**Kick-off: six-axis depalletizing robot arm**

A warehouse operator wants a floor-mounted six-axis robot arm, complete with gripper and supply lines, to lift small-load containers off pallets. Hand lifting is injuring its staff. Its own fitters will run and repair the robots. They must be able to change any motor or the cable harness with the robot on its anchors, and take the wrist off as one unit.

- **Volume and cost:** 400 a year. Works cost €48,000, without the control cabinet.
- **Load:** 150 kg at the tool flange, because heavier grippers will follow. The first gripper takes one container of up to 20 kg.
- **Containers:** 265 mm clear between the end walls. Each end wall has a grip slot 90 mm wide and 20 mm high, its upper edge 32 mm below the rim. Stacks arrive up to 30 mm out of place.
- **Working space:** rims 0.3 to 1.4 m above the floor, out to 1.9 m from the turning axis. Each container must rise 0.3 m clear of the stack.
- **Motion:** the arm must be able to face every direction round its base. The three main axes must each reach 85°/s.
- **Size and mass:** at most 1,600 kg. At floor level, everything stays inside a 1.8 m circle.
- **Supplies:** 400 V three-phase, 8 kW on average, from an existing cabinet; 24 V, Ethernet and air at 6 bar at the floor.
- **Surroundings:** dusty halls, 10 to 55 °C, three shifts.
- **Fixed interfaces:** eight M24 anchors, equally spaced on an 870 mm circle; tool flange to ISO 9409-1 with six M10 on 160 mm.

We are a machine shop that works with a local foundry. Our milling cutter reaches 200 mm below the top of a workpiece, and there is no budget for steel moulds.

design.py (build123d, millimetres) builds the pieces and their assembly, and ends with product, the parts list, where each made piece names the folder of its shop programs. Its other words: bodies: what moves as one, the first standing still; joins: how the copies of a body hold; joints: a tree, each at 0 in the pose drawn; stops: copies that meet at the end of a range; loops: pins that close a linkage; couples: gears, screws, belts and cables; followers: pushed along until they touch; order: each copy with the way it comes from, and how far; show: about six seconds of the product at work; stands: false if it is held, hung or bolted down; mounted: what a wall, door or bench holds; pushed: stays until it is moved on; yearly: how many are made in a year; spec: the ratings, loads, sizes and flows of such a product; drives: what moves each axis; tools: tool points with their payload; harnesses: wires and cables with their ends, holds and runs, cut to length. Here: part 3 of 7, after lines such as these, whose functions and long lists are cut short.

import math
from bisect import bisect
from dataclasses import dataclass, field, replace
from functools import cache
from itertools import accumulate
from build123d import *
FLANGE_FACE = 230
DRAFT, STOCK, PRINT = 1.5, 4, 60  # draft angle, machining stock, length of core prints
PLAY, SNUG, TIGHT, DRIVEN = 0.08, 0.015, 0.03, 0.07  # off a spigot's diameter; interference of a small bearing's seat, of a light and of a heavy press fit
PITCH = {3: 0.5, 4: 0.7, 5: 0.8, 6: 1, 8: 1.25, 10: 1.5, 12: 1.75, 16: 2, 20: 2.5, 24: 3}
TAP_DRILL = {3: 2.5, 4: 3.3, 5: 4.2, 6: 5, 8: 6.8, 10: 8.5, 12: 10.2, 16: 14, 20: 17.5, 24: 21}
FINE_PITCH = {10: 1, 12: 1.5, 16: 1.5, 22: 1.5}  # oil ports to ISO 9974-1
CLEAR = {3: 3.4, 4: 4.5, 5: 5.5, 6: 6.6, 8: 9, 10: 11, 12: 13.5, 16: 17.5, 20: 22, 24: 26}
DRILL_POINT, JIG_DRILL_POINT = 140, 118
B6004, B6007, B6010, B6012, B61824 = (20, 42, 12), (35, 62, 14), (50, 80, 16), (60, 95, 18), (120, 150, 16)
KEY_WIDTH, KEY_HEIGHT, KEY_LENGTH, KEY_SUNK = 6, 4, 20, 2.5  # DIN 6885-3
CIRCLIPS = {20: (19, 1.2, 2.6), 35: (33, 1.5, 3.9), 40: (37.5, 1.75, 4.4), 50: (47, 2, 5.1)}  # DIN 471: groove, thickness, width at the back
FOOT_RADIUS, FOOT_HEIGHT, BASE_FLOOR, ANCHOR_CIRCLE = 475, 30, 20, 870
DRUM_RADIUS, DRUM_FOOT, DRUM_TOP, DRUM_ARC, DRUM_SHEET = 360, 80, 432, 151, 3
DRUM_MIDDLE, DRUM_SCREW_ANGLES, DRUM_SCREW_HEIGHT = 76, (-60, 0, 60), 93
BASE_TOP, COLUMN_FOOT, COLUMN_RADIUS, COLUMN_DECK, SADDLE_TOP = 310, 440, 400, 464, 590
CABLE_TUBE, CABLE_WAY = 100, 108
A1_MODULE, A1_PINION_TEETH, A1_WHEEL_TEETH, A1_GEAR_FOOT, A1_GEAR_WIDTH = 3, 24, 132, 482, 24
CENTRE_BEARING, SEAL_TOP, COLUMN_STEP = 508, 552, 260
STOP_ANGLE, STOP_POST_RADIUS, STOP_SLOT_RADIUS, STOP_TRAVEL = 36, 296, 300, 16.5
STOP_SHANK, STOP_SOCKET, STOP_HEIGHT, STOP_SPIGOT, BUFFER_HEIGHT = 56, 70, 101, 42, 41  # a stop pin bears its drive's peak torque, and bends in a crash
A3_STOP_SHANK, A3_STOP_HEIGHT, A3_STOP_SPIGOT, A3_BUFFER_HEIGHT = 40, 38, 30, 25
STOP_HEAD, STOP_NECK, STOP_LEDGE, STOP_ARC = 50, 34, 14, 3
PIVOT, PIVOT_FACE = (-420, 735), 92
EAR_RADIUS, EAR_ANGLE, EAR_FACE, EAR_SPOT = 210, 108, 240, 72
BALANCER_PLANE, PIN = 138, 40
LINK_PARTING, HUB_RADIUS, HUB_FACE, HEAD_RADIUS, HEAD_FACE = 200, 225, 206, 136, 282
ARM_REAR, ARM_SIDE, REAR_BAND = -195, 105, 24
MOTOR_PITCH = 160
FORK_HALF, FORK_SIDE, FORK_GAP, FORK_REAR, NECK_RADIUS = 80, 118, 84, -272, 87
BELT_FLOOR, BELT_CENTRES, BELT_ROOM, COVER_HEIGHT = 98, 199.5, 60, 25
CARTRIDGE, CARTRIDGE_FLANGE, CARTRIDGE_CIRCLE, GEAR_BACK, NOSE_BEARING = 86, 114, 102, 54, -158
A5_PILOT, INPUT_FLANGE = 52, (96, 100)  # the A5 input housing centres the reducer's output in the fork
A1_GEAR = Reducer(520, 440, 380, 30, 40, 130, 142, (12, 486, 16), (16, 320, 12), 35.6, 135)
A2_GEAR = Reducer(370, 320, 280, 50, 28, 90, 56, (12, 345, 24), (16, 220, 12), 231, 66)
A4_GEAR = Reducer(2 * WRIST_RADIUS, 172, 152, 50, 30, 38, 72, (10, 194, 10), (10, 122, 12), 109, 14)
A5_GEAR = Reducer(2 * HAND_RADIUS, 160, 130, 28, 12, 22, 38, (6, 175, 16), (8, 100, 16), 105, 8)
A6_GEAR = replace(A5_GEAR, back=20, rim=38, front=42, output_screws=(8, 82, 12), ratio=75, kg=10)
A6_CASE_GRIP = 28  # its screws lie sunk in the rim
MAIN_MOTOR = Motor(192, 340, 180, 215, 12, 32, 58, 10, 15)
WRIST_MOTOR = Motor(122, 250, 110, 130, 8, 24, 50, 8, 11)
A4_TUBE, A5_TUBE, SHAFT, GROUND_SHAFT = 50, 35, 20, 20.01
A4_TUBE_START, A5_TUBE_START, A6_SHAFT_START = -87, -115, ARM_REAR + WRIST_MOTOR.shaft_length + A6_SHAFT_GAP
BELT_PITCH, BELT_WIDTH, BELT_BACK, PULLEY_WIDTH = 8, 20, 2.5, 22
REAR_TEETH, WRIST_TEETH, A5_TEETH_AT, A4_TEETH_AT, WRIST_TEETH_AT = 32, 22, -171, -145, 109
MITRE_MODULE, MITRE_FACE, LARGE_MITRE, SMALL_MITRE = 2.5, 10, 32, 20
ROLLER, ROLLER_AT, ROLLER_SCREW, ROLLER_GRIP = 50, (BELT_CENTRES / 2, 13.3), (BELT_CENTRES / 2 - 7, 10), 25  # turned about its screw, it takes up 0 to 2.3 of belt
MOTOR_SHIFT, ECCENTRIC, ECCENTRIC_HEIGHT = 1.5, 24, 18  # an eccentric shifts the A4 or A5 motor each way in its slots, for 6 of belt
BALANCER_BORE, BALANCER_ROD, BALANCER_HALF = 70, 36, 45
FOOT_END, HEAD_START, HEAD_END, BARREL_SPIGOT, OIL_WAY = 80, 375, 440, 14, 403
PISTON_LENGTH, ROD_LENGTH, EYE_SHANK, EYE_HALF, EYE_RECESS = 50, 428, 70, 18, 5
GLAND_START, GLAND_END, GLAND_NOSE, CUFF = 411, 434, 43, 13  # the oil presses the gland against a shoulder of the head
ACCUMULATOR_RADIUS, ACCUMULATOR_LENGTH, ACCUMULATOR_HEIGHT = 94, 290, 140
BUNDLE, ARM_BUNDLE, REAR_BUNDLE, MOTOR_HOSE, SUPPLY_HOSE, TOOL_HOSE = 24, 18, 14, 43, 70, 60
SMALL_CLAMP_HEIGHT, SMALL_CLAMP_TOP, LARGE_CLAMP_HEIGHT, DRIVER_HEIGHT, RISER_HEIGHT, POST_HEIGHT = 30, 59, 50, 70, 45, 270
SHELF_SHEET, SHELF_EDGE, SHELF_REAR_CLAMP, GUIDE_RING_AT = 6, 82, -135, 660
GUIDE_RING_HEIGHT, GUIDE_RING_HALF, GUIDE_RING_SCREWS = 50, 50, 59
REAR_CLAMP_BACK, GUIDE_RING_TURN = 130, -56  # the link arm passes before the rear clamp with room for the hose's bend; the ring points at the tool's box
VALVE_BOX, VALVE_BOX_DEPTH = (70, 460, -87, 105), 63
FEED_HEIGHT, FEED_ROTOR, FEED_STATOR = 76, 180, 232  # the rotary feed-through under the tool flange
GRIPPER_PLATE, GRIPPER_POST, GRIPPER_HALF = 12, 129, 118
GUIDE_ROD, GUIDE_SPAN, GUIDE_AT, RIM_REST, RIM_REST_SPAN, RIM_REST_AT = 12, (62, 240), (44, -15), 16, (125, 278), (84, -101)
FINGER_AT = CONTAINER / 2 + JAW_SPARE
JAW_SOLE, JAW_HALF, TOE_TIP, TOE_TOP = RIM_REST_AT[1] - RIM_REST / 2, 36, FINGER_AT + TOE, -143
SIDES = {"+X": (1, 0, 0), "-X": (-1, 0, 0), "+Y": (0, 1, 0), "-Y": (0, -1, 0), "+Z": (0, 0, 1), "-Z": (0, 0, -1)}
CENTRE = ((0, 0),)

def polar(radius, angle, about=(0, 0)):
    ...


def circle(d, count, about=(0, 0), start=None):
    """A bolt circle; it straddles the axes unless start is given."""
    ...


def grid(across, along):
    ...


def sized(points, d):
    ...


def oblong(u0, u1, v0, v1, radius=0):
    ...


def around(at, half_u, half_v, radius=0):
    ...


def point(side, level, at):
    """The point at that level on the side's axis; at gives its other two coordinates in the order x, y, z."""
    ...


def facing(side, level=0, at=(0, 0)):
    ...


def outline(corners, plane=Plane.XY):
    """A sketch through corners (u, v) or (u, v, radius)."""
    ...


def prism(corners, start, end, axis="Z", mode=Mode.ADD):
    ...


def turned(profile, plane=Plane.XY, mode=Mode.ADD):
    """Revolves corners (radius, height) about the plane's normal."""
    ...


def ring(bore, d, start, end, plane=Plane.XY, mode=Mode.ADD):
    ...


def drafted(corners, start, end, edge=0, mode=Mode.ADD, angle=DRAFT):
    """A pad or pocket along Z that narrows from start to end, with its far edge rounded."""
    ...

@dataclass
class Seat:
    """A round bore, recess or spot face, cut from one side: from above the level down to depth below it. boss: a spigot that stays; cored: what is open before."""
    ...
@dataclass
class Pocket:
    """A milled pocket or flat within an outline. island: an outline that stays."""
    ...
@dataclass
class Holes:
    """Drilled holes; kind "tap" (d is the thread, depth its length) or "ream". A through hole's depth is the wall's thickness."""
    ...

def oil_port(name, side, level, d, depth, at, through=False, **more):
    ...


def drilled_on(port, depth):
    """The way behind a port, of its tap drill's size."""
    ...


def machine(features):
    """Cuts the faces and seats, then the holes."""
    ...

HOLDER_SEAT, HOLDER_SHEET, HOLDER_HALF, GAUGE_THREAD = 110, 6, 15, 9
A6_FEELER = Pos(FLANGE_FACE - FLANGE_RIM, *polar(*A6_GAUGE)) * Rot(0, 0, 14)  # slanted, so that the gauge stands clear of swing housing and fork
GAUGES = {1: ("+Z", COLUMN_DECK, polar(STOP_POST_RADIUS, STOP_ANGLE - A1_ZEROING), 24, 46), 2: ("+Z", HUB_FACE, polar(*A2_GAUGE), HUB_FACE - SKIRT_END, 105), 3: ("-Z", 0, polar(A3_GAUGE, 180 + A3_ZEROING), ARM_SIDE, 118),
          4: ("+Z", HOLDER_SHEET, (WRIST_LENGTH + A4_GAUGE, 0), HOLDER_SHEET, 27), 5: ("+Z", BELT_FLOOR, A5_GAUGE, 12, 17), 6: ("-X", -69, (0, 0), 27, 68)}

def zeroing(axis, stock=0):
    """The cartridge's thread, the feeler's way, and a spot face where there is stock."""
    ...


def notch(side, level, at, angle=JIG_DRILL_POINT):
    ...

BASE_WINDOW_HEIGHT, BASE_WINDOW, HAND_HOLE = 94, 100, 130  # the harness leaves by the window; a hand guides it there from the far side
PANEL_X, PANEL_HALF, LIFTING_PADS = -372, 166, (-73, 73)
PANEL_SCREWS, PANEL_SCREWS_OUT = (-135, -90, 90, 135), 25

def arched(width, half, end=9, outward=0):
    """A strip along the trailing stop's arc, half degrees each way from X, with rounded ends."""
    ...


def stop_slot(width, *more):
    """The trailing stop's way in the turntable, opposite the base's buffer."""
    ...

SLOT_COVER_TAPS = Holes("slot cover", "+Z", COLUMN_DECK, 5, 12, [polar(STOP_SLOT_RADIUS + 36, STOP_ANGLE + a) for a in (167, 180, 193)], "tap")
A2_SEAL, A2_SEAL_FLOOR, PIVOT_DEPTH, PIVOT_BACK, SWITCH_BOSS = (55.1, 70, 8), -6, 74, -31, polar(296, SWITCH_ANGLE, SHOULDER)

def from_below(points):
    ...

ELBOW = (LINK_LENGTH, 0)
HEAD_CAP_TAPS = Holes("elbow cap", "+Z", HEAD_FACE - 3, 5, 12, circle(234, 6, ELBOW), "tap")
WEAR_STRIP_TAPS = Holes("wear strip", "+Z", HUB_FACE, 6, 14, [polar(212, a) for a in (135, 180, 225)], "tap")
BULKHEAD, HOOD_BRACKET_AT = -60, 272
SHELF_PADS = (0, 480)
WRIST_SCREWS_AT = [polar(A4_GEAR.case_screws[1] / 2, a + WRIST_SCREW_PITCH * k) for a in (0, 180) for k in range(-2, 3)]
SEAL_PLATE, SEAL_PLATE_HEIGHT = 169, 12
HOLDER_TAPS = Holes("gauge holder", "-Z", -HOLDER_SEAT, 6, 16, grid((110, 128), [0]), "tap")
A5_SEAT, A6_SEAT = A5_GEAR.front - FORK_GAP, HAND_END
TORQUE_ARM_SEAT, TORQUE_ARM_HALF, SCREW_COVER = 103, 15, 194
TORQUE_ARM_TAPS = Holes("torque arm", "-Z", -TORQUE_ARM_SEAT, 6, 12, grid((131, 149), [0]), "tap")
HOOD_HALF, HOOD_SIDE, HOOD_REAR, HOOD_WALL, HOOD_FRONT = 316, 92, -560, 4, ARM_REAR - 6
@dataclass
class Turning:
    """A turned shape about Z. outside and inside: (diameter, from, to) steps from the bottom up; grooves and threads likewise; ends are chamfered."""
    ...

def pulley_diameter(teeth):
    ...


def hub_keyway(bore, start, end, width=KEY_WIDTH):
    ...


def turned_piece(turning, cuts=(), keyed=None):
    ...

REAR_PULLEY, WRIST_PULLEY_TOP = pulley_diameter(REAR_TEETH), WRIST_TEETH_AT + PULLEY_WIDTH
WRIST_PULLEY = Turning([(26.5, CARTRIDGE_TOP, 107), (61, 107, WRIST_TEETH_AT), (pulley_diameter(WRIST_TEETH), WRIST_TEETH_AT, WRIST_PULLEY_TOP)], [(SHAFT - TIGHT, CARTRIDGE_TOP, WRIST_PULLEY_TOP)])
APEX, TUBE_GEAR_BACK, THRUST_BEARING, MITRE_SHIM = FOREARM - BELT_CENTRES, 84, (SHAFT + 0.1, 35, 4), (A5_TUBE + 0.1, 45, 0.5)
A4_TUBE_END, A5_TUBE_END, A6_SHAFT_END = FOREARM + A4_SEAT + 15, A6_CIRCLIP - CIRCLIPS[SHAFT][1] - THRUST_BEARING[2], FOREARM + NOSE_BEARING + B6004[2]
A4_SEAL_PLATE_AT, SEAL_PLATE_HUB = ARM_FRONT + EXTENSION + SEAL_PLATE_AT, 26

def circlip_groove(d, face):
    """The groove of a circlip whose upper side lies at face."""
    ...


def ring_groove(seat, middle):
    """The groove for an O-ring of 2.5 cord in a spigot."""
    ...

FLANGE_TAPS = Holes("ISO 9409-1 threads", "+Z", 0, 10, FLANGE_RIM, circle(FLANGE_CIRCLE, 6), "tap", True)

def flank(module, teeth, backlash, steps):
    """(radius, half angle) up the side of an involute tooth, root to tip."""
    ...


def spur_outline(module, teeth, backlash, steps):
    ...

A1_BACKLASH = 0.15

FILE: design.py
A1_PINION = Turning([(A1_MODULE * (A1_PINION_TEETH + 2), 0, A1_GEAR_WIDTH), (56, A1_GEAR_WIDTH, 50)], [(MAIN_MOTOR.shaft - TIGHT, 0, 50)])
CABLE_GUIDE_TUBE = Turning([(CABLE_TUBE, BASE_TOP - 30, SADDLE_TOP + 6)], [(CABLE_TUBE - 20, BASE_TOP - 30, SADDLE_TOP + 6)], chamfer=1.5)


def make_a1_pinion():
    with BuildPart() as pinion:
        A1_PINION.build()
        prism(spur_outline(A1_MODULE, A1_PINION_TEETH, A1_BACKLASH, 5), -1, 60, mode=Mode.INTERSECT)
        hub_keyway(MAIN_MOTOR.shaft, 0, 50, MAIN_MOTOR.key)
    return pinion.part


def make_cable_guide_tube():
    return turned_piece(CABLE_GUIDE_TUBE)


A4_SEAL = (A4_TUBE + 0.1, 68, 8)
RETAINER, RETAINER_BORE, RETAINER_SHEET, SEAL_PLATE_RIM = 110, 72, 3, SEAL_PLATE_HEIGHT + 1.8  # the reducer's case stands before the plate's rim
A4_SEAL_PLATE = Turning([(RETAINER, -SEAL_PLATE_HUB, 0), (SEAL_PLATE, 0, SEAL_PLATE_RIM)],
                        [(B6010[1] - TIGHT, -SEAL_PLATE_HUB, B6010[2] - SEAL_PLATE_HUB), (RETAINER_BORE, B6010[2] - SEAL_PLATE_HUB, 0), (56, 0, SEAL_PLATE_HEIGHT - A4_SEAL[2]),
                         (A4_SEAL[1], SEAL_PLATE_HEIGHT - A4_SEAL[2], SEAL_PLATE_HEIGHT), (SEAL_PLATE - 9, SEAL_PLATE_HEIGHT, SEAL_PLATE_RIM)], lead=0.8)
RETAINER_TAPS = Holes("bearing retainer", "-Z", -SEAL_PLATE_HUB, 5, 12, circle(96, 4), "tap", angle=JIG_DRILL_POINT)


def make_a4_seal_plate():
    return turned_piece(A4_SEAL_PLATE, [RETAINER_TAPS])


def make_bearing_retainer():
    with BuildPart() as retainer:
        with BuildSketch():
            Circle(RETAINER / 2)
            Circle(RETAINER_BORE / 2, mode=Mode.SUBTRACT)
            with Locations(*RETAINER_TAPS.at):
                Circle(CLEAR[5] / 2, mode=Mode.SUBTRACT)
        extrude(amount=RETAINER_SHEET)
    return retainer.part


STOP_PIN, A3_STOP_PIN = (Turning([(shank, -STOP_SOCKET, height - buffer), (spigot, height - buffer, height)], chamfer=1.5)
                         for shank, height, spigot, buffer in ((STOP_SHANK, STOP_HEIGHT, STOP_SPIGOT, BUFFER_HEIGHT), (A3_STOP_SHANK, A3_STOP_HEIGHT, A3_STOP_SPIGOT, A3_BUFFER_HEIGHT)))
STOP_PIN_CUTS = [notch("+Z", STOP_HEIGHT, (0, 0))]


def make_stop_pin():
    return turned_piece(STOP_PIN, STOP_PIN_CUTS)


def make_a3_stop_pin():
    return turned_piece(A3_STOP_PIN)


# ================================================================ Counterbalance
@dataclass
class Slab:
    """A piece milled from a block: an outline from bottom to top along Z, and its cuts."""
    corners: list
    bottom: float
    top: float
    cuts: list


def slab_piece(slab):
    with BuildPart() as piece:
        prism(slab.corners, slab.bottom, slab.top)
        machine(slab.cuts)
    return piece.part


TIES_AT, BARREL_SEAT, BUSH = grid((-35, 35), (-35, 35)), 80, 48
STUD, STUD_TAP = 31, 33  # the piston rod's ends, and their threads in piston and eye
BARREL_START, BARREL_END = FOOT_END - BARREL_SPIGOT, HEAD_START + BARREL_SPIGOT
TIE_TAPS = Holes("tie rods", "+X", FOOT_END, 10, 23, TIES_AT, "tap")
BREATHER_PORT, GAUGE_PORT = oil_port("breather", "-Y", -50, 10, 10, [(52, 0)]), oil_port("gauge port", "+Z", BALANCER_HALF, 12, 12, [(OIL_WAY, 0)], True)
ACCUMULATOR_PORT, FILLING_PORT = oil_port("accumulator port", "-X", HEAD_START, 22, 22, [(ACCUMULATOR_HEIGHT, 0)]), oil_port("filling valve", "+Y", 175, 16, 16, [(OIL_WAY, 0)])
TEST_PORTS = oil_port("test and bleed ports", "+Z", BALANCER_HALF, 12, 13, grid([OIL_WAY], (55, 115)))
BALANCER_FOOT = Slab([(-50, -50, 49), (FOOT_END, -50), (FOOT_END, 50), (-50, 50, 49)], -BALANCER_HALF, BALANCER_HALF, [
    Seat("bush seat", "+Z", BALANCER_HALF, BUSH - TIGHT, 2 * BALANCER_HALF + 1, lead=1),
    Seat("barrel seat", "+X", FOOT_END, BARREL_SEAT, BARREL_SPIGOT, lead=1), TIE_TAPS,
    Holes("breather way", "+X", BARREL_START, 6, 20), BREATHER_PORT, drilled_on(BREATHER_PORT, 53)])

BALANCER_HEAD = Slab([(HEAD_START, -50), (HEAD_END, -50), (HEAD_END, 60, 20), (HEAD_END - 12, 90, 20), (HEAD_END - 12, 175, 8), (HEAD_START, 175, 8)], -BALANCER_HALF, BALANCER_HALF, [
    GAUGE_PORT, TEST_PORTS, drilled_on(TEST_PORTS, BALANCER_HALF),
    Seat("barrel seat", "-X", HEAD_START, BARREL_SEAT, BARREL_SPIGOT, lead=1), Seat("oil room", "-X", BARREL_END, BALANCER_BORE - 2, GLAND_START - BARREL_END),
    Seat("rod gland seat", "-X", GLAND_START, BUSH - TIGHT, GLAND_END - GLAND_START, lead=1), Seat("rod way", "-X", GLAND_END, GLAND_NOSE + 1, HEAD_END - GLAND_END + 0.5),
    Holes("tie rods", "-X", HEAD_START, CLEAR[10], HEAD_END - HEAD_START, TIES_AT, through=True), ACCUMULATOR_PORT, FILLING_PORT, drilled_on(FILLING_PORT, 153)])
ROD_EYE = Slab([(-EYE_SHANK, -22), (-40, -22, 15), (-20, -36, 15), (36, -36, 35), (36, 36, 35), (-20, 36, 15), (-40, 22, 15), (-EYE_SHANK, 22)], -EYE_HALF, EYE_HALF, [
    Seat("bush seat", "+Z", EYE_HALF, BUSH - TIGHT, 2 * EYE_HALF + 1, lead=1), Holes("rod", "-X", -EYE_SHANK, 24, STUD_TAP, kind="tap"), Seat("circlip recess", "-Z", -EYE_HALF, 60, EYE_RECESS)])
BALANCER_BARREL = Turning([(BARREL_SEAT - PLAY, BARREL_START, FOOT_END + 2), (82, FOOT_END + 2, HEAD_START - 2), (BARREL_SEAT - PLAY, HEAD_START - 2, BARREL_END)],
                          [(BALANCER_BORE, BARREL_START, BARREL_END)], [(76, HEAD_START + 5, HEAD_START + 8.4)], chamfer=1)
GUIDE_BAND, GUIDE_BANDS_AT, SLIDE_RING, PISTON_GROOVE = (67, BALANCER_BORE - 0.06, 9.5), (5, 35.5), (65, BALANCER_BORE, 4), 59  # seal groove 59 x 4.2 to ISO 7425-1
BALANCER_PISTON = Turning([(BALANCER_BORE - 0.6, 0, PISTON_LENGTH)], chamfer=1,
                          grooves=[(PISTON_GROOVE, PISTON_LENGTH / 2 - 2.1, PISTON_LENGTH / 2 + 2.1), *((GUIDE_BAND[0], z - 0.1, z + GUIDE_BAND[2] + 0.1) for z in GUIDE_BANDS_AT)])
BALANCER_PISTON_CUTS = [Holes("rod", "+Z", PISTON_LENGTH, 24, STUD_TAP, kind="tap", angle=JIG_DRILL_POINT)]  # blind, so that no oil passes along the thread
PISTON_ROD = Turning([(24, -STUD, 0), (BALANCER_ROD, 0, ROD_LENGTH), (24, ROD_LENGTH, ROD_LENGTH + STUD)], grooves=[(19.6, -6, 0), (19.6, ROD_LENGTH, ROD_LENGTH + 6)],
                     threads=[(24, -STUD, -6), (24, ROD_LENGTH + 6, ROD_LENGTH + STUD)], chamfer=2)
PIVOT_PIN_END, EAR_CIRCLIP = PIVOT_FACE - PIVOT_DEPTH - BALANCER_PLANE - BALANCER_HALF - 1, BALANCER_PLANE - EYE_HALF + EYE_RECESS - 1 - EAR_FACE
PIVOT_PIN, EAR_PIN = (Turning([(PIN, end, 0), (56, 0, 8)], grooves=grooves, chamfer=1) for end, grooves in ((PIVOT_PIN_END, []), (EAR_CIRCLIP - 6, [circlip_groove(PIN, EAR_CIRCLIP)])))
PIN_CUTS = [Holes("puller thread", "+Z", 8, 16, 24, kind="tap")]
PIVOT_PIN_CUTS = [*PIN_CUTS, Holes("retaining screw", "-Z", PIVOT_PIN_END, 16, 30, kind="tap", angle=JIG_DRILL_POINT)]
PISTON_ROD_CUTS = [Holes("tommy bar", "+X", BALANCER_ROD / 2, 8, BALANCER_ROD, [(0, ROD_LENGTH - 10)], through=True)]


def make_balancer_foot():
    return slab_piece(BALANCER_FOOT)


def make_balancer_head():
    return slab_piece(BALANCER_HEAD)


def make_rod_eye():
    return slab_piece(ROD_EYE)


def make_balancer_barrel():
    return turned_piece(BALANCER_BARREL)


def make_balancer_piston():
    return turned_piece(BALANCER_PISTON, BALANCER_PISTON_CUTS)


def make_piston_rod():
    return turned_piece(PISTON_ROD, PISTON_ROD_CUTS)


def make_pivot_pin():
    return turned_piece(PIVOT_PIN, PIVOT_PIN_CUTS)


def make_ear_pin():
    return turned_piece(EAR_PIN, PIN_CUTS)


# ================================================================ Sheet pieces
@dataclass
class Flange:
    """A flange at one edge of a sheet, from start to end along it. height: its tip's z. holes: (along, z, diameter)."""
    edge: str
    height: float
    start: float
    end: float
    holes: list = ()


@dataclass
class Sheet:
    """A folded sheet on z = 0: outer sizes (x0, x1, y0, y1), holes (x, y, diameter), windows (outlines), flanges, holes that are tapped afterwards, and arms (corners off the -Y edge)."""
    thickness: float
    sizes: tuple
    holes: list = ()
    flanges: list = ()
    windows: list = ()
    taps: list = ()
    arms: list = ()

    def radius(self):
        return 1.5 * self.thickness

    def web(self):
        """The flat part between the bends."""
        bent, corner = [f.edge for f in self.flanges], self.radius() + self.thickness
        first, *others = oblong(*(size - sum(SIDES[edge]) * corner * (edge in bent) for size, edge in zip(self.sizes, ("-X", "+X", "-Y", "+Y"))), 0 if bent else 6)
        return [first, *self.arms, *others]

    def edge(self, flange):
        return self.sizes[("-X", "+X", "-Y", "+Y").index(flange.edge)]


def sheet_piece(sheet):
    t, r = sheet.thickness, sheet.radius()
    with BuildPart() as piece:
        with BuildSketch():
            add(outline(sheet.web()))
            for window in sheet.windows:
                add(outline(window), mode=Mode.SUBTRACT)
            for x, y, d in sheet.holes:
                with Locations((x, y)):
                    Circle(d / 2, mode=Mode.SUBTRACT)
        extrude(amount=t)
        for flange in sheet.flanges:
            edge, way, (outer, inner) = sheet.edge(flange), sum(SIDES[flange.edge]), (0, t) if flange.height > 0 else (t, 0)
            bend = [(r + t + 0.5, outer, 0), (0, outer, r + t), (0, flange.height, 0), (t, flange.height, 0), (t, inner, r), (r + t + 0.5, inner, 0)]
            prism([(edge - way * back, z, radius) for back, z, radius in bend], flange.start, flange.end, "Y" if flange.edge[1] == "X" else "X")
            for along, z, d in flange.holes:
                ring(0, d, -t - 1, 1, facing(flange.edge, edge, (along, z)), Mode.SUBTRACT)
        machine(sheet.taps)
    return piece.part


BOARD_SIZE, BOARD_THICKNESS, BOARD_AT, BOARD_STANDOFF = (160, 100), 1.6, (0, 316), 8
DATA_HEADER_AT, RESOLVER_HEADERS_AT = (-66, 0), [(22 * k - 55, -33) for k in range(6)]
BOARD_HOLES = grid((-75, 0, 75), (-45, 45))
BOARD_POSTS = [(x + BOARD_AT[0], y + BOARD_AT[1]) for x, y in BOARD_HOLES]
POWER_SOCKET_HOLES, DATA_SOCKET_HOLES = grid((-65, 65), (-16, 16)), circle(40, 4)  # bulkhead housing 24B; M23 flange 35 x 35
POWER_SOCKET_AT, DATA_SOCKET_AT = (0, 76), (-95, 170)
SOCKET_SCREWS = [(at[0] + x, at[1] + y) for at, holes in ((POWER_SOCKET_AT, POWER_SOCKET_HOLES), (DATA_SOCKET_AT, DATA_SOCKET_HOLES)) for x, y in holes]
BOX_SHEET, GASKET_SHEET = 5, 1.5
TUB_HALF, TUB_SPAN, TUB_DEPTH, TUB_WALL = 151, (44, 388), 104, 8
TUB_SCREWS = [*grid((9 - TUB_HALF, TUB_HALF - 9), (60, 164, 268, 372)), *grid((-48, 48), [TUB_SPAN[1] - 8]), *grid((-82, 82), [TUB_SPAN[0] + 8])]
JUNCTION_BOX = Sheet(BOX_SHEET, (-PANEL_HALF, PANEL_HALF, FOOT_HEIGHT, DRUM_TOP), [(*DATA_SOCKET_AT, 24)],
                     [Flange("-X", 58, 48, DRUM_TOP), Flange("+X", 58, 48, DRUM_TOP), Flange("-Y", -37, -148, 148, sized(grid(PANEL_SCREWS, [-PANEL_SCREWS_OUT]), CLEAR[8]))],
                     [oblong(-56, 56, POWER_SOCKET_AT[1] - 17.5, POWER_SOCKET_AT[1] + 17.5, 3)],
                     [Holes("sockets", "+Z", BOX_SHEET, 4, BOX_SHEET, SOCKET_SCREWS, "tap", True), Holes("board spacers", "+Z", BOX_SHEET, 3, BOX_SHEET, BOARD_POSTS, "tap", True),
                      Holes("housing", "+Z", BOX_SHEET, CLEAR[5], BOX_SHEET, TUB_SCREWS, through=True)])
HARNESS_POST = Sheet(6, (-46, 46, 0, POST_HEIGHT), flanges=[Flange("-Y", -42, -46, 46, sized(grid((-32, 32), [-27]), CLEAR[6])), Flange("+Y", 75, -46, 46)],
                     taps=[Holes("clamp", "+Y", POST_HEIGHT, 6, 6, grid((-32, 32), [55]), "tap", True)])
BRACKET_HALF, BRACKET_SPAN = HOOD_SIDE - HOOD_WALL, (HOOD_BRACKET_AT - 16, HOOD_BRACKET_AT + 16)
COVER_BRACKET = Sheet(6, (-BRACKET_HALF, BRACKET_HALF, *BRACKET_SPAN), sized(grid((-30, 30), [HOOD_BRACKET_AT]), CLEAR[8]), [Flange(edge, 45, *BRACKET_SPAN) for edge in ("+X", "-X")],
                      taps=[Holes("motor cover", edge, BRACKET_HALF * sum(SIDES[edge]), 6, 6, [(HOOD_BRACKET_AT, 30)], "tap", True) for edge in ("+X", "-X")])
BOX_POSTS, BOX_PORTS = grid((86, 444), (-71, 89)), [(150, 52), (215, 52), (335, 52), (400, 52)]
BOX_UNIT_SCREWS = [(112, 52), (253, 52), (297, 52), (432, 30)]
SHELF_BACK, GUARD_SCREWS, TRAY_SCREWS, GUARD_CLAMP_AT, TOOL_FLANGE_CIRCLE = -72, (250, 315), (80, 450, 580), (181, 110), 110
TRAY_ARMS, TRAY_ARM_HALF, TRAY_ARM_END = (80, 560), 30, -320  # two arms of the shelf carry the loop tray beside its flanges
TRAY_SCREWS_AT = [*grid(TRAY_SCREWS, [SHELF_BACK + 22]), *grid(TRAY_ARMS, [TRAY_ARM_END + 20])]
TRAY_HOLES = [*grid(GUARD_SCREWS, [SHELF_BACK + 22]), *TRAY_SCREWS_AT]
SHELF_CLAMP_HOLES = [*grid((SHELF_REAR_CLAMP - 55, SHELF_REAR_CLAMP + 55), [REAR_CLAMP_BACK]), *circle(2 * GUIDE_RING_SCREWS, 2, (GUIDE_RING_AT, 0), 90 - GUIDE_RING_TURN)]
CLAMP_POST_AT, CLAMP_POST_HALF = -112, 44
CLAMP_POST_HOLES = grid([CLAMP_POST_AT], (-32, 32))
CLAMP_PLATE = Sheet(6, (SHELF_REAR_CLAMP - 74, SHELF_REAR_CLAMP + 70, -CLAMP_POST_HALF, REAR_CLAMP_BACK + 26), sized([*SHELF_CLAMP_HOLES[:2], *CLAMP_POST_HOLES], CLEAR[8]))
GUARD_CLAMP_HOLES = circle(TOOL_FLANGE_CIRCLE, 4, GUARD_CLAMP_AT)
EQUIPMENT_SHELF = Sheet(SHELF_SHEET, (CLAMP_POST_AT - 20, 720, SHELF_BACK, SHELF_EDGE), sized([*grid(SHELF_PADS, (-25, 25)), *CLAMP_POST_HOLES, *SHELF_CLAMP_HOLES[2:]], CLEAR[8]),
                        [Flange("+Y", -95, 72, 458, [(x, SHELF_SHEET - y, 44) for x, y in BOX_PORTS]), Flange("+Y", 56, 528, 648)],
                        taps=[Holes("guard and tray", "-Z", 0, 6, SHELF_SHEET, TRAY_HOLES, "tap", True),
                              Holes("valve box", "+Y", SHELF_EDGE, 5, SHELF_SHEET, [(x, SHELF_SHEET - y) for x, y in [*BOX_UNIT_SCREWS, *BOX_POSTS[1::2]]], "tap", True)],
                        arms=[(x + way * TRAY_ARM_HALF, y, 20) for x in TRAY_ARMS for way in (-1, 1) for y in (TRAY_ARM_END, SHELF_BACK)[::way]])
# The tool hose's spare length lies in a loop on this tray. The wrist draws it through the guide ring, and the loop springs back
LOOP_TRAY = Sheet(3, (50, 600, 34, 722), sized(from_below(TRAY_HOLES), CLEAR[6]), [Flange("-X", 90, 80, 714), Flange("+Y", 90, 58, 592), Flange("+X", -24, 80, 714)])
GUARD_FOOT = SHELF_SHEET + LOOP_TRAY.thickness
CABLE_GUARD = Sheet(4, (105, 335, GUARD_FOOT, 170), [*sized(GUARD_CLAMP_HOLES, CLEAR[6]), (*GUARD_CLAMP_AT, TOOL_HOSE)],
                    [Flange("-Y", 36, 105, 335, sized(grid(GUARD_SCREWS, [22]), CLEAR[6])), Flange("+Y", 130, 105, 335)])
VALVE_BOX_TRAY = Sheet(3, VALVE_BOX, [*sized(BOX_PORTS, 44), *sized([*BOX_UNIT_SCREWS, *BOX_POSTS], CLEAR[5])],
                       [*(Flange(edge, VALVE_BOX_DEPTH, VALVE_BOX[2] + 8, VALVE_BOX[3] - 8) for edge in ("-X", "+X")), *(Flange(edge, VALVE_BOX_DEPTH, VALVE_BOX[0] + 8, VALVE_BOX[1] - 8) for edge in ("-Y", "+Y"))])
VALVE_BOX_WINDOW = Sheet(4, VALVE_BOX, sized(BOX_POSTS, 7))
VALVE_BOX_FRAME = Sheet(2, VALVE_BOX, sized(BOX_POSTS, CLEAR[5]), windows=[oblong(VALVE_BOX[0] + 30, VALVE_BOX[1] - 30, VALVE_BOX[2] + 30, VALVE_BOX[3] - 30, 8)])
GAUGE_HOLDER = Sheet(HOLDER_SHEET, (101, GAUGES[4][2][0] + 12, -HOLDER_HALF, HOLDER_HALF), sized(HOLDER_TAPS.at, CLEAR[6]), taps=zeroing(4))


def make_junction_box():
    return sheet_piece(JUNCTION_BOX)


# The junction box's plate shuts a cast housing, in which the board and the sockets' backs lie dry and screened
GLAND_AT, GROMMET_AT = (0, BASE_WINDOW_HEIGHT), (105, 80)
TUB_TAPS, GLAND_TAPS = Holes("plate", "-Z", 0, 5, 12, TUB_SCREWS, "tap"), Holes("gland", "+Z", TUB_DEPTH, 6, 10, circle(84, 4, GLAND_AT), "tap", True)
TUB_CUTS = [Pocket("joint face", "-Z", 0, oblong(-TUB_HALF - 8, TUB_HALF + 8, TUB_SPAN[0] - 8, TUB_SPAN[1] + 8, 11), above=STOCK), TUB_TAPS,
            Pocket("gland face", "+Z", TUB_DEPTH, around(GLAND_AT, 50, 50, 11), above=3), Seat("harness way", "+Z", TUB_DEPTH, 64, 11, [GLAND_AT], lead=1), GLAND_TAPS,
            Holes("earth lead", "+Z", TUB_DEPTH - 2, 14, TUB_WALL, [GROMMET_AT], through=True)]


def tub_outline(inset=0):
    return oblong(inset - TUB_HALF, TUB_HALF - inset, TUB_SPAN[0] + inset, TUB_SPAN[1] - inset, 20 - inset)


def tub_skin():
    with BuildPart() as skin:
        drafted(tub_outline(), -3, TUB_DEPTH - 2, 4)
        drafted(around(GLAND_AT, 42, 42, 8), TUB_DEPTH - 4, TUB_DEPTH + 2, angle=10)
    return skin.part


def tub_core():
    with BuildPart() as core:
        drafted(tub_outline(TUB_WALL), -3, TUB_DEPTH - 2 - TUB_WALL, 4)
        for at in TUB_SCREWS:
            turned([(0, -3), (8, -3), (8, 22, 6), (0, 22)], facing("+Z", 0, at), Mode.SUBTRACT)
        drafted(tub_outline(TUB_WALL), -3, -30, angle=3)
    return core.part


def make_junction_housing():
    with BuildPart() as housing:
        add(tub_skin())
        add(tub_core(), mode=Mode.SUBTRACT)
        machine(TUB_CUTS)
    return housing.part


def make_junction_gasket():
    with BuildPart() as gasket:
        with BuildSketch():
            add(outline(tub_outline()))
            add(outline(tub_outline(TUB_WALL)), mode=Mode.SUBTRACT)
            with Locations(*TUB_SCREWS):
                Circle(7)
                Circle(CLEAR[5] / 2, mode=Mode.SUBTRACT)
        extrude(amount=GASKET_SHEET)
    return gasket.part


def make_gauge_holder():
    return sheet_piece(GAUGE_HOLDER)


def make_harness_post():
    return sheet_piece(HARNESS_POST)


def make_cover_bracket():
    return sheet_piece(COVER_BRACKET)


def make_equipment_shelf():
    return sheet_piece(EQUIPMENT_SHELF)


def make_cable_guard():
    return sheet_piece(CABLE_GUARD)


def make_loop_tray():
    return sheet_piece(LOOP_TRAY)


def make_valve_box_tray():
    return sheet_piece(VALVE_BOX_TRAY)


def make_valve_box_window():
    return sheet_piece(VALVE_BOX_WINDOW)


def make_valve_box_frame():
    return sheet_piece(VALVE_BOX_FRAME)


def make_drum_half():
    with BuildPart() as drum:
        with BuildSketch(Plane.XZ.rotated((0, 0, -DRUM_ARC / 2))):
            add(outline(oblong(DRUM_RADIUS - DRUM_SHEET, DRUM_RADIUS, DRUM_FOOT, DRUM_TOP)))
        revolve(axis=Axis.Z, revolution_arc=DRUM_ARC)
        machine([Holes("screws", "+X", DRUM_RADIUS, 7, 3, [(0, DRUM_SCREW_HEIGHT)], frame=Rot(0, 0, a)) for a in DRUM_SCREW_ANGLES])
    return drum.part


CAP_SHEET, STRIP_SHEET, DISC_SHEET = 3, 6, 2
FILLER_LID, FILLER_WAY = 204, 150
FILLER_LID_TAPS = Holes("filler lid", "+Z", CAP_SHEET, 4, CAP_SHEET, circle(180, 20, ELBOW), "tap", True)


def make_elbow_cap():
    with BuildPart() as cap:
        with BuildSketch():
            with Locations(ELBOW):
                Circle(124)
                Circle(FILLER_WAY / 2, mode=Mode.SUBTRACT)
            with Locations(*HEAD_CAP_TAPS.at):
                Circle(CLEAR[5] / 2, mode=Mode.SUBTRACT)
        extrude(amount=CAP_SHEET)
        machine([FILLER_LID_TAPS])
    return cap.part


def make_filler_lid():
    with BuildPart() as lid:
        with BuildSketch():
            with Locations(ELBOW):
                Circle(FILLER_LID / 2)
            with Locations(*FILLER_LID_TAPS.at):
                Circle(CLEAR[4] / 2, mode=Mode.SUBTRACT)
        extrude(amount=CAP_SHEET)
    return lid.part


def make_wear_strip():
    """The motor hose rides on it where it crosses the hub's rim."""
    with BuildPart() as strip:
        with BuildSketch():
            Circle(HUB_RADIUS + 2)
            Circle(HUB_RADIUS - 27, mode=Mode.SUBTRACT)
            add(outline([(0, 0), polar(400, 127), polar(400, 185), polar(400, 243)]), mode=Mode.INTERSECT)
            with Locations(*WEAR_STRIP_TAPS.at):
                Circle(3.7, mode=Mode.SUBTRACT)
        extrude(amount=STRIP_SHEET)
    return strip.part


def make_slot_cover():
    with BuildPart() as cover:
        with BuildSketch():
            add(outline(stop_slot(STOP_HEAD + 12, 14, 14)))
            with Locations(*SLOT_COVER_TAPS.at):
                Circle(CLEAR[5] / 2, mode=Mode.SUBTRACT)
        extrude(amount=CAP_SHEET)
    return cover.part


def make_pulley_disc():
    """Keeps a wrist pulley on its shaft and the belt on the pulley."""
    with BuildPart() as disc:
        with BuildSketch():
            Circle(WRIST_PULLEY.outside[1][0] / 2)
            Circle(CLEAR[5] / 2, mode=Mode.SUBTRACT)
        extrude(amount=DISC_SHEET)
    return disc.part


def make_resolver_board():
    with BuildPart() as board:
        with BuildSketch():
            Rectangle(*BOARD_SIZE)
            with Locations(*BOARD_HOLES):
                Circle(1.6, mode=Mode.SUBTRACT)
        extrude(amount=BOARD_THICKNESS)
    return board.part


# ================================================================ Trailing stop, energy supply brackets and gripper
SLIDER_HEAD, SLIDER_NECK = ([(u - STOP_SLOT_RADIUS, *more) for u, *more in arched(width, STOP_ARC)] for width in (STOP_HEAD, STOP_NECK - 1.5 * PLAY))
STOP_SLIDER = Slab(SLIDER_HEAD, -0.3, STOP_LEDGE + 9.5, [
    Pocket("neck", "-Z", -0.3, oblong(-50, 50, -50, 50, 11), STOP_LEDGE + 0.3, island=SLIDER_NECK), Holes("striker", "+Z", STOP_LEDGE + 9.5, 20, 24, kind="tap", through=True)])
DRIVER_AT, DRIVER_CLAMP_AT, DRIVER_PLATE, CHAIN_SCREWS_AT = (80, -355), (20, -45), DRIVER_HEIGHT - RISER_HEIGHT, grid([-20], (-135, -95))
CLAMP_RISER = Slab(oblong(-68, 68, -22, 22, 6), 0, RISER_HEIGHT, [Holes("clamp screws", "+Z", RISER_HEIGHT, CLEAR[8], RISER_HEIGHT, grid((-55, 55), [0]), through=True)])
CLAMP_POST_HEIGHT = RISER_HEIGHT - CLAMP_PLATE.thickness
CLAMP_POST = Slab(around((0, 0), 18, CLAMP_POST_HALF, 4), 0, CLAMP_POST_HEIGHT, [Holes("screws", "+Z", CLAMP_POST_HEIGHT, CLEAR[8], CLAMP_POST_HEIGHT, [(0, y) for _, y in CLAMP_POST_HOLES], through=True)])
CHAIN_DRIVER = Slab([(-68, 30, 6), (68, 30, 6), (68, -40, 15), (10, -155, 12), (-68, -155, 12)], 0, DRIVER_PLATE, [
    Holes("screws", "+Z", DRIVER_PLATE, CLEAR[8], DRIVER_PLATE, [*grid((-55, 55), [0]), *CHAIN_SCREWS_AT], through=True),
    Holes("hose clamp", "+Z", DRIVER_PLATE, 8, 17, grid([DRIVER_CLAMP_AT[0]], (DRIVER_CLAMP_AT[1] - 55, DRIVER_CLAMP_AT[1] + 55)), "tap")])
TOP_PLATE = -FEED_HEIGHT - GRIPPER_PLATE
LOW_PLATE = TOP_PLATE - GRIPPER_POST - GRIPPER_PLATE
POSTS_AT = grid((-140, 140), (-102, 102))
STATOR_SCREWS_AT = grid((FLANGE_FACE + 17, FLANGE_FACE + 39), [0])
TORQUE_ARM = Sheet(6, (120, FLANGE_FACE + 50, -TORQUE_ARM_HALF, TORQUE_ARM_HALF), sized([*TORQUE_ARM_TAPS.at, *STATOR_SCREWS_AT], CLEAR[6]))  # keeps the feed-through's stator from turning
GRIPPER_PILLAR = Turning([(25, 0, GRIPPER_POST)], chamfer=1)
GRIPPER_PILLAR_CUTS = [Holes("plate screw", side, level, 10, 21, kind="tap") for side, level in (("+Z", GRIPPER_POST), ("-Z", 0))]
VALVES_AT, LASER_AT, CAMERA_AT, MODULE_AT, SENSOR_AT, REGULATOR_AT, REGULATOR_SCREWS = (-195, 0), (98, -76), (0, 0), (-100, -70), (-10, -90), (12, -94), 34
VALVE_TAPS = Holes("valves", "+Z", GRIPPER_PLATE, 6, GRIPPER_PLATE, grid(VALVES_AT[:1], (-55, 55)), "tap", True)
UNIT_TAPS = Holes("camera, laser, module and regulator", "+Z", GRIPPER_PLATE, 6, GRIPPER_PLATE,
                  [*((x, y + way * reach) for (x, y), reach in ((CAMERA_AT, 55), (LASER_AT, 32), (MODULE_AT, 35)) for way in (-1, 1)), *((REGULATOR_AT[0] + way * REGULATOR_SCREWS, REGULATOR_AT[1]) for way in (-1, 1))], "tap", True)
SENSOR_TAPS = Holes("container sensor", "+Z", GRIPPER_PLATE, 6, GRIPPER_PLATE, [(SENSOR_AT[0] + way * 68, SENSOR_AT[1]) for way in (-1, 1)], "tap", True)
CYLINDER_SCREWS_AT, BUSHING_MIDDLE, BUSHING_SCREWS_AT = grid((66, 144), (-14, 14)), 115, grid((-25, 25), (-15.25, 15.25))  # linear bearing unit SC12LUU
GUIDES_AT = [(side * GUIDE_AT[0], GUIDE_AT[1]) for side in (1, -1)]
RIM_RESTS_AT = [(side * RIM_REST_AT[0], RIM_REST_AT[1]) for side in (1, -1)]
CYLINDER_HOLES = Holes("cylinders and bearing units", "+Z", 6.5, CLEAR[5], 6.5, [(way * x, y) for way in (1, -1) for x, y in (
    *CYLINDER_SCREWS_AT, *((BUSHING_MIDDLE + u, rod + v) for rod, _ in GUIDES_AT for u, v in BUSHING_SCREWS_AT))], through=True)
GRIPPER_TOP_PLATE = Slab(oblong(-280, 240, -GRIPPER_HALF, GRIPPER_HALF, 15), 0, GRIPPER_PLATE, [
    Holes("flange and pillar screws", "+Z", GRIPPER_PLATE, CLEAR[10], GRIPPER_PLATE, [*FLANGE_TAPS.at, *POSTS_AT], through=True), VALVE_TAPS,
    *(Pocket("cable way", "+Z", GRIPPER_PLATE, oblong(*sizes, 12), GRIPPER_PLATE + 0.5) for sizes in ((150, 226, -62, 62), (-262, -228, -38, 38)))])
GRIPPER_BASE_PLATE = Slab(oblong(-155, 155, -GRIPPER_HALF, GRIPPER_HALF, 15), 0, GRIPPER_PLATE, [
    Holes("pillar screws", "+Z", GRIPPER_PLATE, CLEAR[10], GRIPPER_PLATE, POSTS_AT, through=True), CYLINDER_HOLES, UNIT_TAPS, SENSOR_TAPS,
    Seat("screw recesses", "+Z", GRIPPER_PLATE, 10, GRIPPER_PLATE - CYLINDER_HOLES.level, CYLINDER_HOLES.at), Seat("laser window", "+Z", GRIPPER_PLATE, 16, GRIPPER_PLATE + 0.5, [LASER_AT]),
    Pocket("camera window", "+Z", GRIPPER_PLATE, oblong(-48, 48, -26, 26, 12), GRIPPER_PLATE + 0.5)])
YOKE_FACE, YOKE_THICK, YOKE_POST, PISTON_AT = 207, 20, 26, (0, -20)
JAW_HOLES = Holes("yoke screws", "+X", YOKE_FACE + 12, CLEAR[8], 12, grid([-49], (-25, 25)), through=True)
YOKE_HALF = [(RIM_REST_AT[0] + way * YOKE_POST / 2, z, r) for way, z, r in ((-1, -60, 11), (-1, -114, 6), (1, -114, 6), (1, 22, 6), (-1, 22, 6), (-1, -3, 11))]
JAW_YOKE = Slab([*YOKE_HALF, *((-y, z, r) for y, z, r in YOKE_HALF[::-1])], YOKE_FACE - YOKE_THICK, YOKE_FACE, [
    Holes("guide rods", "+Z", YOKE_FACE, GUIDE_ROD - TIGHT, YOKE_THICK, GUIDES_AT, "ream", True), Holes("rim rests", "+Z", YOKE_FACE, RIM_REST - TIGHT, YOKE_THICK, RIM_RESTS_AT, "ream", True),
    Holes("piston rod", "+Z", YOKE_FACE, CLEAR[8], YOKE_THICK, [PISTON_AT], through=True), Holes("jaw", "+Z", YOKE_FACE, 8, YOKE_THICK, [(y, z) for z, y in JAW_HOLES.at], "tap", True)])
RIM_REST_ROD = Turning([(RIM_REST, *RIM_REST_SPAN)], chamfer=2)  # lies on the container's rim and keeps it level
JAW_THROAT = [Pocket("throat", side, JAW_HALF * sum(SIDES[side]), oblong(FINGER_AT, TOE_TIP - 3, TOE_TOP, JAW_SOLE, 4.5), JAW_HALF + 0.5) for side in ("+Z", "-Z")]
GRIPPER_JAW = Slab([(YOKE_FACE, -32), (YOKE_FACE, JAW_SOLE + 12, 11), (FINGER_AT - 12, JAW_SOLE + 12, 6), (FINGER_AT - 12, TOE_TOP - 12), (TOE_TIP - 8, TOE_TOP - 12), (TOE_TIP, TOE_TOP - 4), (TOE_TIP, TOE_TOP, 2),
                    (FINGER_AT, TOE_TOP, 11), (FINGER_AT, JAW_SOLE, 11), (YOKE_FACE + 12, JAW_SOLE, 8), (YOKE_FACE + 12, -32)], -JAW_HALF, JAW_HALF, [*JAW_THROAT, JAW_HOLES])


def make_stop_slider():
    return slab_piece(STOP_SLIDER)


def make_clamp_riser():
    return slab_piece(CLAMP_RISER)


def make_clamp_post():
    return slab_piece(CLAMP_POST)


def make_clamp_plate():
    return sheet_piece(CLAMP_PLATE)


def make_chain_driver():
    return slab_piece(CHAIN_DRIVER)


def make_torque_arm():
    return sheet_piece(TORQUE_ARM)


def make_jaw_yoke():
    return slab_piece(JAW_YOKE)


def make_rim_rest():
    return turned_piece(RIM_REST_ROD)


def make_gripper_pillar():
    return turned_piece(GRIPPER_PILLAR, GRIPPER_PILLAR_CUTS)


def make_gripper_top_plate():
    return slab_piece(GRIPPER_TOP_PLATE)


def make_gripper_base_plate():
    return slab_piece(GRIPPER_BASE_PLATE)


def make_gripper_jaw():
    return slab_piece(GRIPPER_JAW)


# ================================================================ Standard parts
HEADS = {3: (5.5, 2.5), 4: (7, 3), 5: (8.5, 4), 6: (10, 5), 8: (13, 6), 10: (16, 8), 12: (18, 10), 16: (24, 14), 20: (30, 17)}


def bore(points, d, start, end, side="+Z"):
    add([ring(0, d, start, end, facing(side, 0, at), Mode.PRIVATE) for at in points], mode=Mode.SUBTRACT)


def hexagon(across):
    return circle(across / math.cos(math.radians(30)), 6)


def threads(d, points, start, end, male=False, side="+Z", pitches=PITCH):
    return [{"male": male, "d": d, "pitch": pitches[d], "from": point(side, start, at), "to": point(side, end, at)} for at in points]


def port_stud(d, length):
    return threads(d, CENTRE, 0, -length, True, pitches=FINE_PITCH)


@cache
def make_cap_screw(d, length):
    head, key = HEADS[d]
    with BuildPart() as screw:
        turned([(0, -length), (d / 2 - 0.6, -length), (d / 2, 0.6 - length), (d / 2, 0), (head / 2, 0), (head / 2, 0.9 * d), (0.44 * head, d), (0, d)])
        prism(hexagon(key), 0.45 * d, d, mode=Mode.SUBTRACT)
    return screw.part


def make_button_screw(d, length):
    with BuildPart() as screw:
        turned([(0, -length), (d / 2 - 0.5, -length), (d / 2, 0.5 - length), (d / 2, 0), (0.95 * d, 0), (0.95 * d, 0.1 * d), (0.75 * d, 0.38 * d), (0.45 * d, 0.55 * d), (0, 0.55 * d)])
        prism(hexagon(0.6 * d), 0.2 * d, d, mode=Mode.SUBTRACT)
    return screw.part


def make_set_screw(d, length):
    with BuildPart() as screw:
        turned([(0, -length), (d / 2 - 0.6, -length), (d / 2, 0.6 - length), (d / 2, 0), (0, 0)])
        prism(hexagon(d / 2), -d / 2, 0, mode=Mode.SUBTRACT)
    return screw.part


def make_lock_nut(d):
    across, metal, height = {5: (8, 4.7, 6.2), 6: (10, 5.2, 7), 8: (13, 6.8, 9.2)}[d]
    with BuildPart() as nut:
        prism(hexagon(across), 0, metal)
        turned([(0, metal), (0.47 * across, metal), (0.4 * across, height), (0, height)])
        bore(CENTRE, d, 0, height)
    return nut.part


EARTH_COLLAR = 8


def make_earth_stud():
    with BuildPart() as stud:
        prism(hexagon(13), 0, EARTH_COLLAR)
        ring(0, 6, -10, EARTH_COLLAR + 10)
    return stud.part


def make_stud_buffer(d=20, height=15):
    with BuildPart() as buffer:
        turned([(0, -10), (3, -10), (3, 0), (d / 2, 0), (d / 2, height, d / 10), (0, height)])
    return buffer.part


def make_hex_part(d, length, across, height, tapped=0):
    """A hexagon on a threaded shank: bolt, plug, gauge cartridge or spacer."""
    with BuildPart() as part:
        prism(hexagon(across), 0, height)
        ring(0, d, -length, 0)
        if tapped:
            ring(0, d, height - tapped, height, mode=Mode.SUBTRACT)
    return part.part


def make_nut(d, across, height):
    with BuildPart() as nut:
        prism(hexagon(across), 0, height)
        bore(CENTRE, d, 0, height)
    return nut.part


def make_rod(d, length):
    with BuildPart() as rod:
        Turning([(d, -length, 0)]).build()
    return rod.part


def make_sleeve(inside, d, length):
    with BuildPart() as sleeve:
        ring(inside, d, 0, length)
    return sleeve.part


def make_circlip(d):
    groove, thickness, back = CIRCLIPS[d]
    with BuildPart() as clip:  # drawn without its eyes
        ring(0, groove + 1.5 * back, -thickness, 0, facing("+Z", 0, (back / 4, 0)))
        ring(0, groove, -thickness, 0, mode=Mode.SUBTRACT)
        prism(oblong(-d, 0, -1.5, 1.5), -thickness, 0, mode=Mode.SUBTRACT)
    return clip.part


def make_feeler(axis):
    reach, r = GAUGES[axis][4], TAP_DRILL[10] / 2 - 0.05
    with BuildPart() as feeler:
        turned([(0, -reach), (2, 2 - reach), (2, 6 - reach), (r, 6 - reach), (r, -GAUGE_THREAD), (0, -GAUGE_THREAD)])
    return feeler.part


def make_eccentric():
    with BuildPart() as eccentric:
        ring(0, ECCENTRIC, 0, WRIST_MOTOR.flange, facing("+Z", 0, (0, MOTOR_SHIFT)))
        prism(hexagon(17), WRIST_MOTOR.flange, ECCENTRIC_HEIGHT)
        bore(CENTRE, 8.2, 0, ECCENTRIC_HEIGHT)
    return eccentric.part


GLAND_RING_AT = GLAND_START + 7


def make_rod_gland():
    return turned_piece(Turning([(BUSH, GLAND_START, GLAND_END), (GLAND_NOSE, GLAND_END, HEAD_END + CUFF)], [(BALANCER_ROD + 0.08, GLAND_START, HEAD_END + CUFF)], [ring_groove(BUSH, GLAND_RING_AT)]))

def make_diamond_pin(d, length):
    with BuildPart() as pin:
        prism([(d / 3, 0), (0, 0.7 * d), (-d / 3, 0), (0, -0.7 * d)], 0, length)
        ring(0, d, 0, length, mode=Mode.INTERSECT)
        ring(0, d + TIGHT, 0, length / 2)
    return pin.part


def make_inner_ring(inside, d, width):
    return make_sleeve(inside, inside + 0.32 * (d - inside), width)


def make_outer_ring(inside, d, width):
    return make_sleeve(inside + 0.32 * (d - inside) + 0.1, d, width)


def make_o_ring(inside, cord):
    with BuildPart() as seal:
        Torus((inside + cord) / 2, cord / 2)
    return seal.part


def make_key():
    with BuildPart() as key:
        with BuildSketch(Plane.YZ.offset(-KEY_SUNK)):
            SlotOverall(KEY_LENGTH, KEY_WIDTH, rotation=90)
        extrude(amount=KEY_HEIGHT)
    return key.part


def make_coupling():
    start, middle, end = ARM_REAR + 6, ARM_REAR + WRIST_MOTOR.shaft_length, A5_TUBE_START - 3
    with BuildPart() as coupling:
        Turning([(39, start, end)], [(WRIST_MOTOR.shaft - TIGHT, start, middle), (SHAFT + 0.03, middle, end)]).build()
        hub_keyway(WRIST_MOTOR.shaft, start, middle, WRIST_MOTOR.key)
        hub_keyway(SHAFT, middle, end)
    return coupling.part


def make_rear_belt():
    d = pulley_diameter(REAR_TEETH)
    with BuildPart() as belt:  # belts are drawn without their teeth
        with BuildSketch(Plane.XY.offset(1)):
            with Locations((MOTOR_PITCH / 2, 0)):
                SlotCenterToCenter(MOTOR_PITCH, d + 2 * BELT_BACK)
                SlotCenterToCenter(MOTOR_PITCH, d + 0.04, mode=Mode.SUBTRACT)
        extrude(amount=BELT_WIDTH)
    return belt.part


def make_wrist_belt():
    r = pulley_diameter(WRIST_TEETH) / 2
    centres = outline([(0, 0), (BELT_CENTRES, 0), (ROLLER_AT[0], ROLLER_AT[1] + ROLLER / 2 - r)])
    with BuildPart() as belt:
        with BuildSketch(Plane.XY.offset(1)):
            offset(centres, r + BELT_BACK, mode=Mode.ADD)
            offset(centres, r + 0.02, mode=Mode.SUBTRACT)
        extrude(amount=BELT_WIDTH)
    return belt.part


def make_tension_roller():
    with BuildPart() as roller:  # the ring and its eccentric hub are drawn as one
        ring(0, ROLLER, WRIST_TEETH_AT, WRIST_PULLEY_TOP, facing("+Z", 0, ROLLER_AT))
        ring(0, 24, BELT_FLOOR, WRIST_TEETH_AT, facing("+Z", 0, ROLLER_SCREW))
        bore([ROLLER_SCREW], 8.4, BELT_FLOOR, WRIST_PULLEY_TOP)
        bore([ROLLER_SCREW], 15, BELT_FLOOR + ROLLER_GRIP, WRIST_PULLEY_TOP)
        prism(circle(6.9, 6, polar(7, 25, ROLLER_AT)), WRIST_PULLEY_TOP - 6, WRIST_PULLEY_TOP, mode=Mode.SUBTRACT)
    return roller.part


@cache
def make_mitre_gear(teeth, shaft, hub, back):
    """The cone's apex is the origin; a tooth and the keyway lie toward +X."""
    m, heel, k = MITRE_MODULE, MITRE_MODULE * teeth / math.sqrt(2), math.sqrt(0.5)
    toe, side = heel - MITRE_FACE, flank(m, teeth * math.sqrt(2), 0.16, 3)
    spot = lambda along, up: (k * along * (1 + up / heel), k * along * (1 - up / heel))
    shape = [(r * math.cos(a) - heel, way * r * math.sin(a)) for way in (-1, 1) for r, a in [(side[0][0] - 0.6, side[0][1]), *side[-3:]][::-way]]
    tooth = Solid.make_loft([Wire.make_polygon([(spot(at, up)[0], y * at / heel, spot(at, up)[1]) for up, y in shape]) for at in (toe + 0.1, heel - 0.3)], True)
    dish, rim = spot(toe, -1.9 * m), spot(heel, -2 * m)
    collar = [(hub / 2, back - 1), (13.2, back - 1), (13.2, back)] if shaft == SHAFT else [(hub / 2, back)]
    with BuildPart() as gear:
        turned([((shaft - TIGHT) / 2, dish[1]), dish, spot(toe, -1.25 * m), spot(heel, -1.25 * m), rim, (hub / 2, rim[1]), *collar, ((shaft - TIGHT) / 2, back)])
        with PolarLocations(0, teeth):
            add(tooth)
        hub_keyway(shaft, 0, back)
        if shaft == A5_TUBE:  # room for the thrust bearing
            ring(0, THRUST_BEARING[1] + 2, 0, APEX - A5_TUBE_END, mode=Mode.SUBTRACT)
    return gear.part


# ================================================================ Reducers and motors
def case_screws_at(gear):
    return WRIST_SCREWS_AT if gear == A4_GEAR else circle(*gear.case_screws[1:])


def case_nose(gear):
    return gear.front - (8 if gear == A1_GEAR else 4)


def reducer_seats(gear):
    """Bore, diameter, start and end of the two main bearings and of the lip seal"""
    high = round(0.45 * (gear.case - gear.output))
    bore, d, seal = gear.output - high, gear.output + high, case_nose(gear) - 2 - high // 2
    return [(bore, d, 2 - gear.back, 2 + high - gear.back), (bore, d, seal - 2 - high, seal - 2), (gear.output, d, seal, case_nose(gear) - 1)]


def make_main_bearing(gear, outer):
    """One ring of an angular-contact bearing about its middle plane; the rings part along the rollers' cone."""
    bore, d, start, end = reducer_seats(gear)[0]
    race, back, half = gear.output / 2 + 0.06 * outer, (d if outer else bore) / 2, (end - start) / 2
    with BuildPart() as bearing_ring:
        turned([(back, -half), (race + 0.6 * half, -half), (race - 0.6 * half, half), (back, half)])
    return bearing_ring.part


def make_reducer_seal(gear):
    with BuildPart() as seal:
        ring(*reducer_seats(gear)[2])
    return seal.part


def make_reducer_case(gear, tapped=False):
    (bore_d, *_), (*_, high), _ = reducer_seats(gear)
    inside, spigot, nose = gear.output / 2 + 0.5, (gear.case - PLAY) / 2, case_nose(gear)
    with BuildPart() as case:
        turned([(inside, -gear.back), (spigot - 1, -gear.back), (spigot, 1 - gear.back), (spigot, 0), (gear.flange / 2 - 1, 0), (gear.flange / 2, 1), (gear.flange / 2, gear.rim - 1),
                (gear.flange / 2 - 1, gear.rim), *[(gear.case / 2, gear.rim), (gear.case / 2, nose)] * (nose > gear.rim), (inside, nose)])
        ring(gear.case - 4.8, gear.case + 1, -12, -8, mode=Mode.SUBTRACT)  # O-ring groove
        for seat in (*reducer_seats(gear), (0, gear.output + 0.7 * (gear.output - bore_d), -gear.back, high + 1)):
            ring(*seat, mode=Mode.SUBTRACT)
        if gear == A5_GEAR:  # a lid with oil holes parts it from the bevel gears
            ring(0, gear.case - 12, -gear.back - 2.5, -gear.back)
            ring(0, gear.output + 3, -gear.back - 0.5, -gear.back, mode=Mode.SUBTRACT)
            bore(circle(gear.output - 12, 4), 10, -gear.back - 3, -gear.back)
        if gear == A6_GEAR:
            bore(case_screws_at(gear), 11, A6_CASE_GRIP, gear.rim)
            ring(0, 9, 0, GAUGES[6][4], Plane(facing("+X", A6_SEAT).location.inverse() * A6_FEELER * facing("-X").location), Mode.SUBTRACT)
        bore(case_screws_at(gear), gear.case_screws[0] if tapped else CLEAR[gear.case_screws[0]], 0, gear.rim)
    return case.part


CARRIER_RECESS, FACE_GROOVE = 20, 2.3


def face_ring(gear):
    """Bore of the O-ring in the output face: outside screws that pass through the carrier, inside those that end in it."""
    return gear.output - 14 if gear in (A1_GEAR, A2_GEAR, A4_GEAR) else 62


def make_reducer_carrier(gear, tapped=False):
    (size, *pattern), r = gear.output_screws, (gear.output - PLAY) / 2
    with BuildPart() as carrier:
        turned([(gear.hollow / 2, -gear.back), (r, -gear.back), (r, gear.front - 0.5), (r - 0.5, gear.front), (gear.hollow / 2, gear.front)])
        for inside, d, start, end in reducer_seats(gear)[:2]:
            ring(inside, d, start, end, mode=Mode.SUBTRACT)
            ring(inside + 0.15 * (d - inside), d, start - 0.5, end + 0.5, mode=Mode.SUBTRACT)
        ring(face_ring(gear) - 1, face_ring(gear) + 7, gear.front - FACE_GROOVE, gear.front, mode=Mode.SUBTRACT)
        if tapped:
            bore(circle(*pattern), size, gear.front - 14 - size, gear.front)
        else:
            bore(circle(*pattern), CLEAR[size], -gear.back, gear.front)
            bore(circle(*pattern), HEADS[size][0] + 2, -gear.back, CARRIER_RECESS - gear.back)
        if gear == A5_GEAR:
            ring(0, A5_PILOT, gear.front + GEAR_BACK - 1 - FORK_GAP, gear.front, mode=Mode.SUBTRACT)
        if gear == A4_GEAR:  # seat of the A5 tube's bearing
            seat = (B6007[1] - TIGHT) / 2
            turned([(28, 20), (37, 20), (37, gear.front), (seat, gear.front), (seat, 24), (28, 24)])
    return carrier.part


def make_a1_centre_gear():
    foot = COLUMN_FOOT - A1_GEAR_FOOT
    with BuildPart() as gear:
        prism(spur_outline(A1_MODULE, A1_WHEEL_TEETH, A1_BACKLASH, 1), foot - A1_GEAR_WIDTH, foot)
        ring(0, A1_GEAR.hollow - 0.2, foot, 100)
        ring(0, B61824[0] + 8, COLUMN_FOOT - CENTRE_BEARING, foot)
        ring(0, B61824[0], COLUMN_FOOT - CENTRE_BEARING - B61824[2], foot)
        ring(0, A1_GEAR.hollow + 12, foot, -A1_GEAR.back - 0.2)
        ring(0, CABLE_TUBE + 8, -99, 101, mode=Mode.SUBTRACT)
    return gear.part
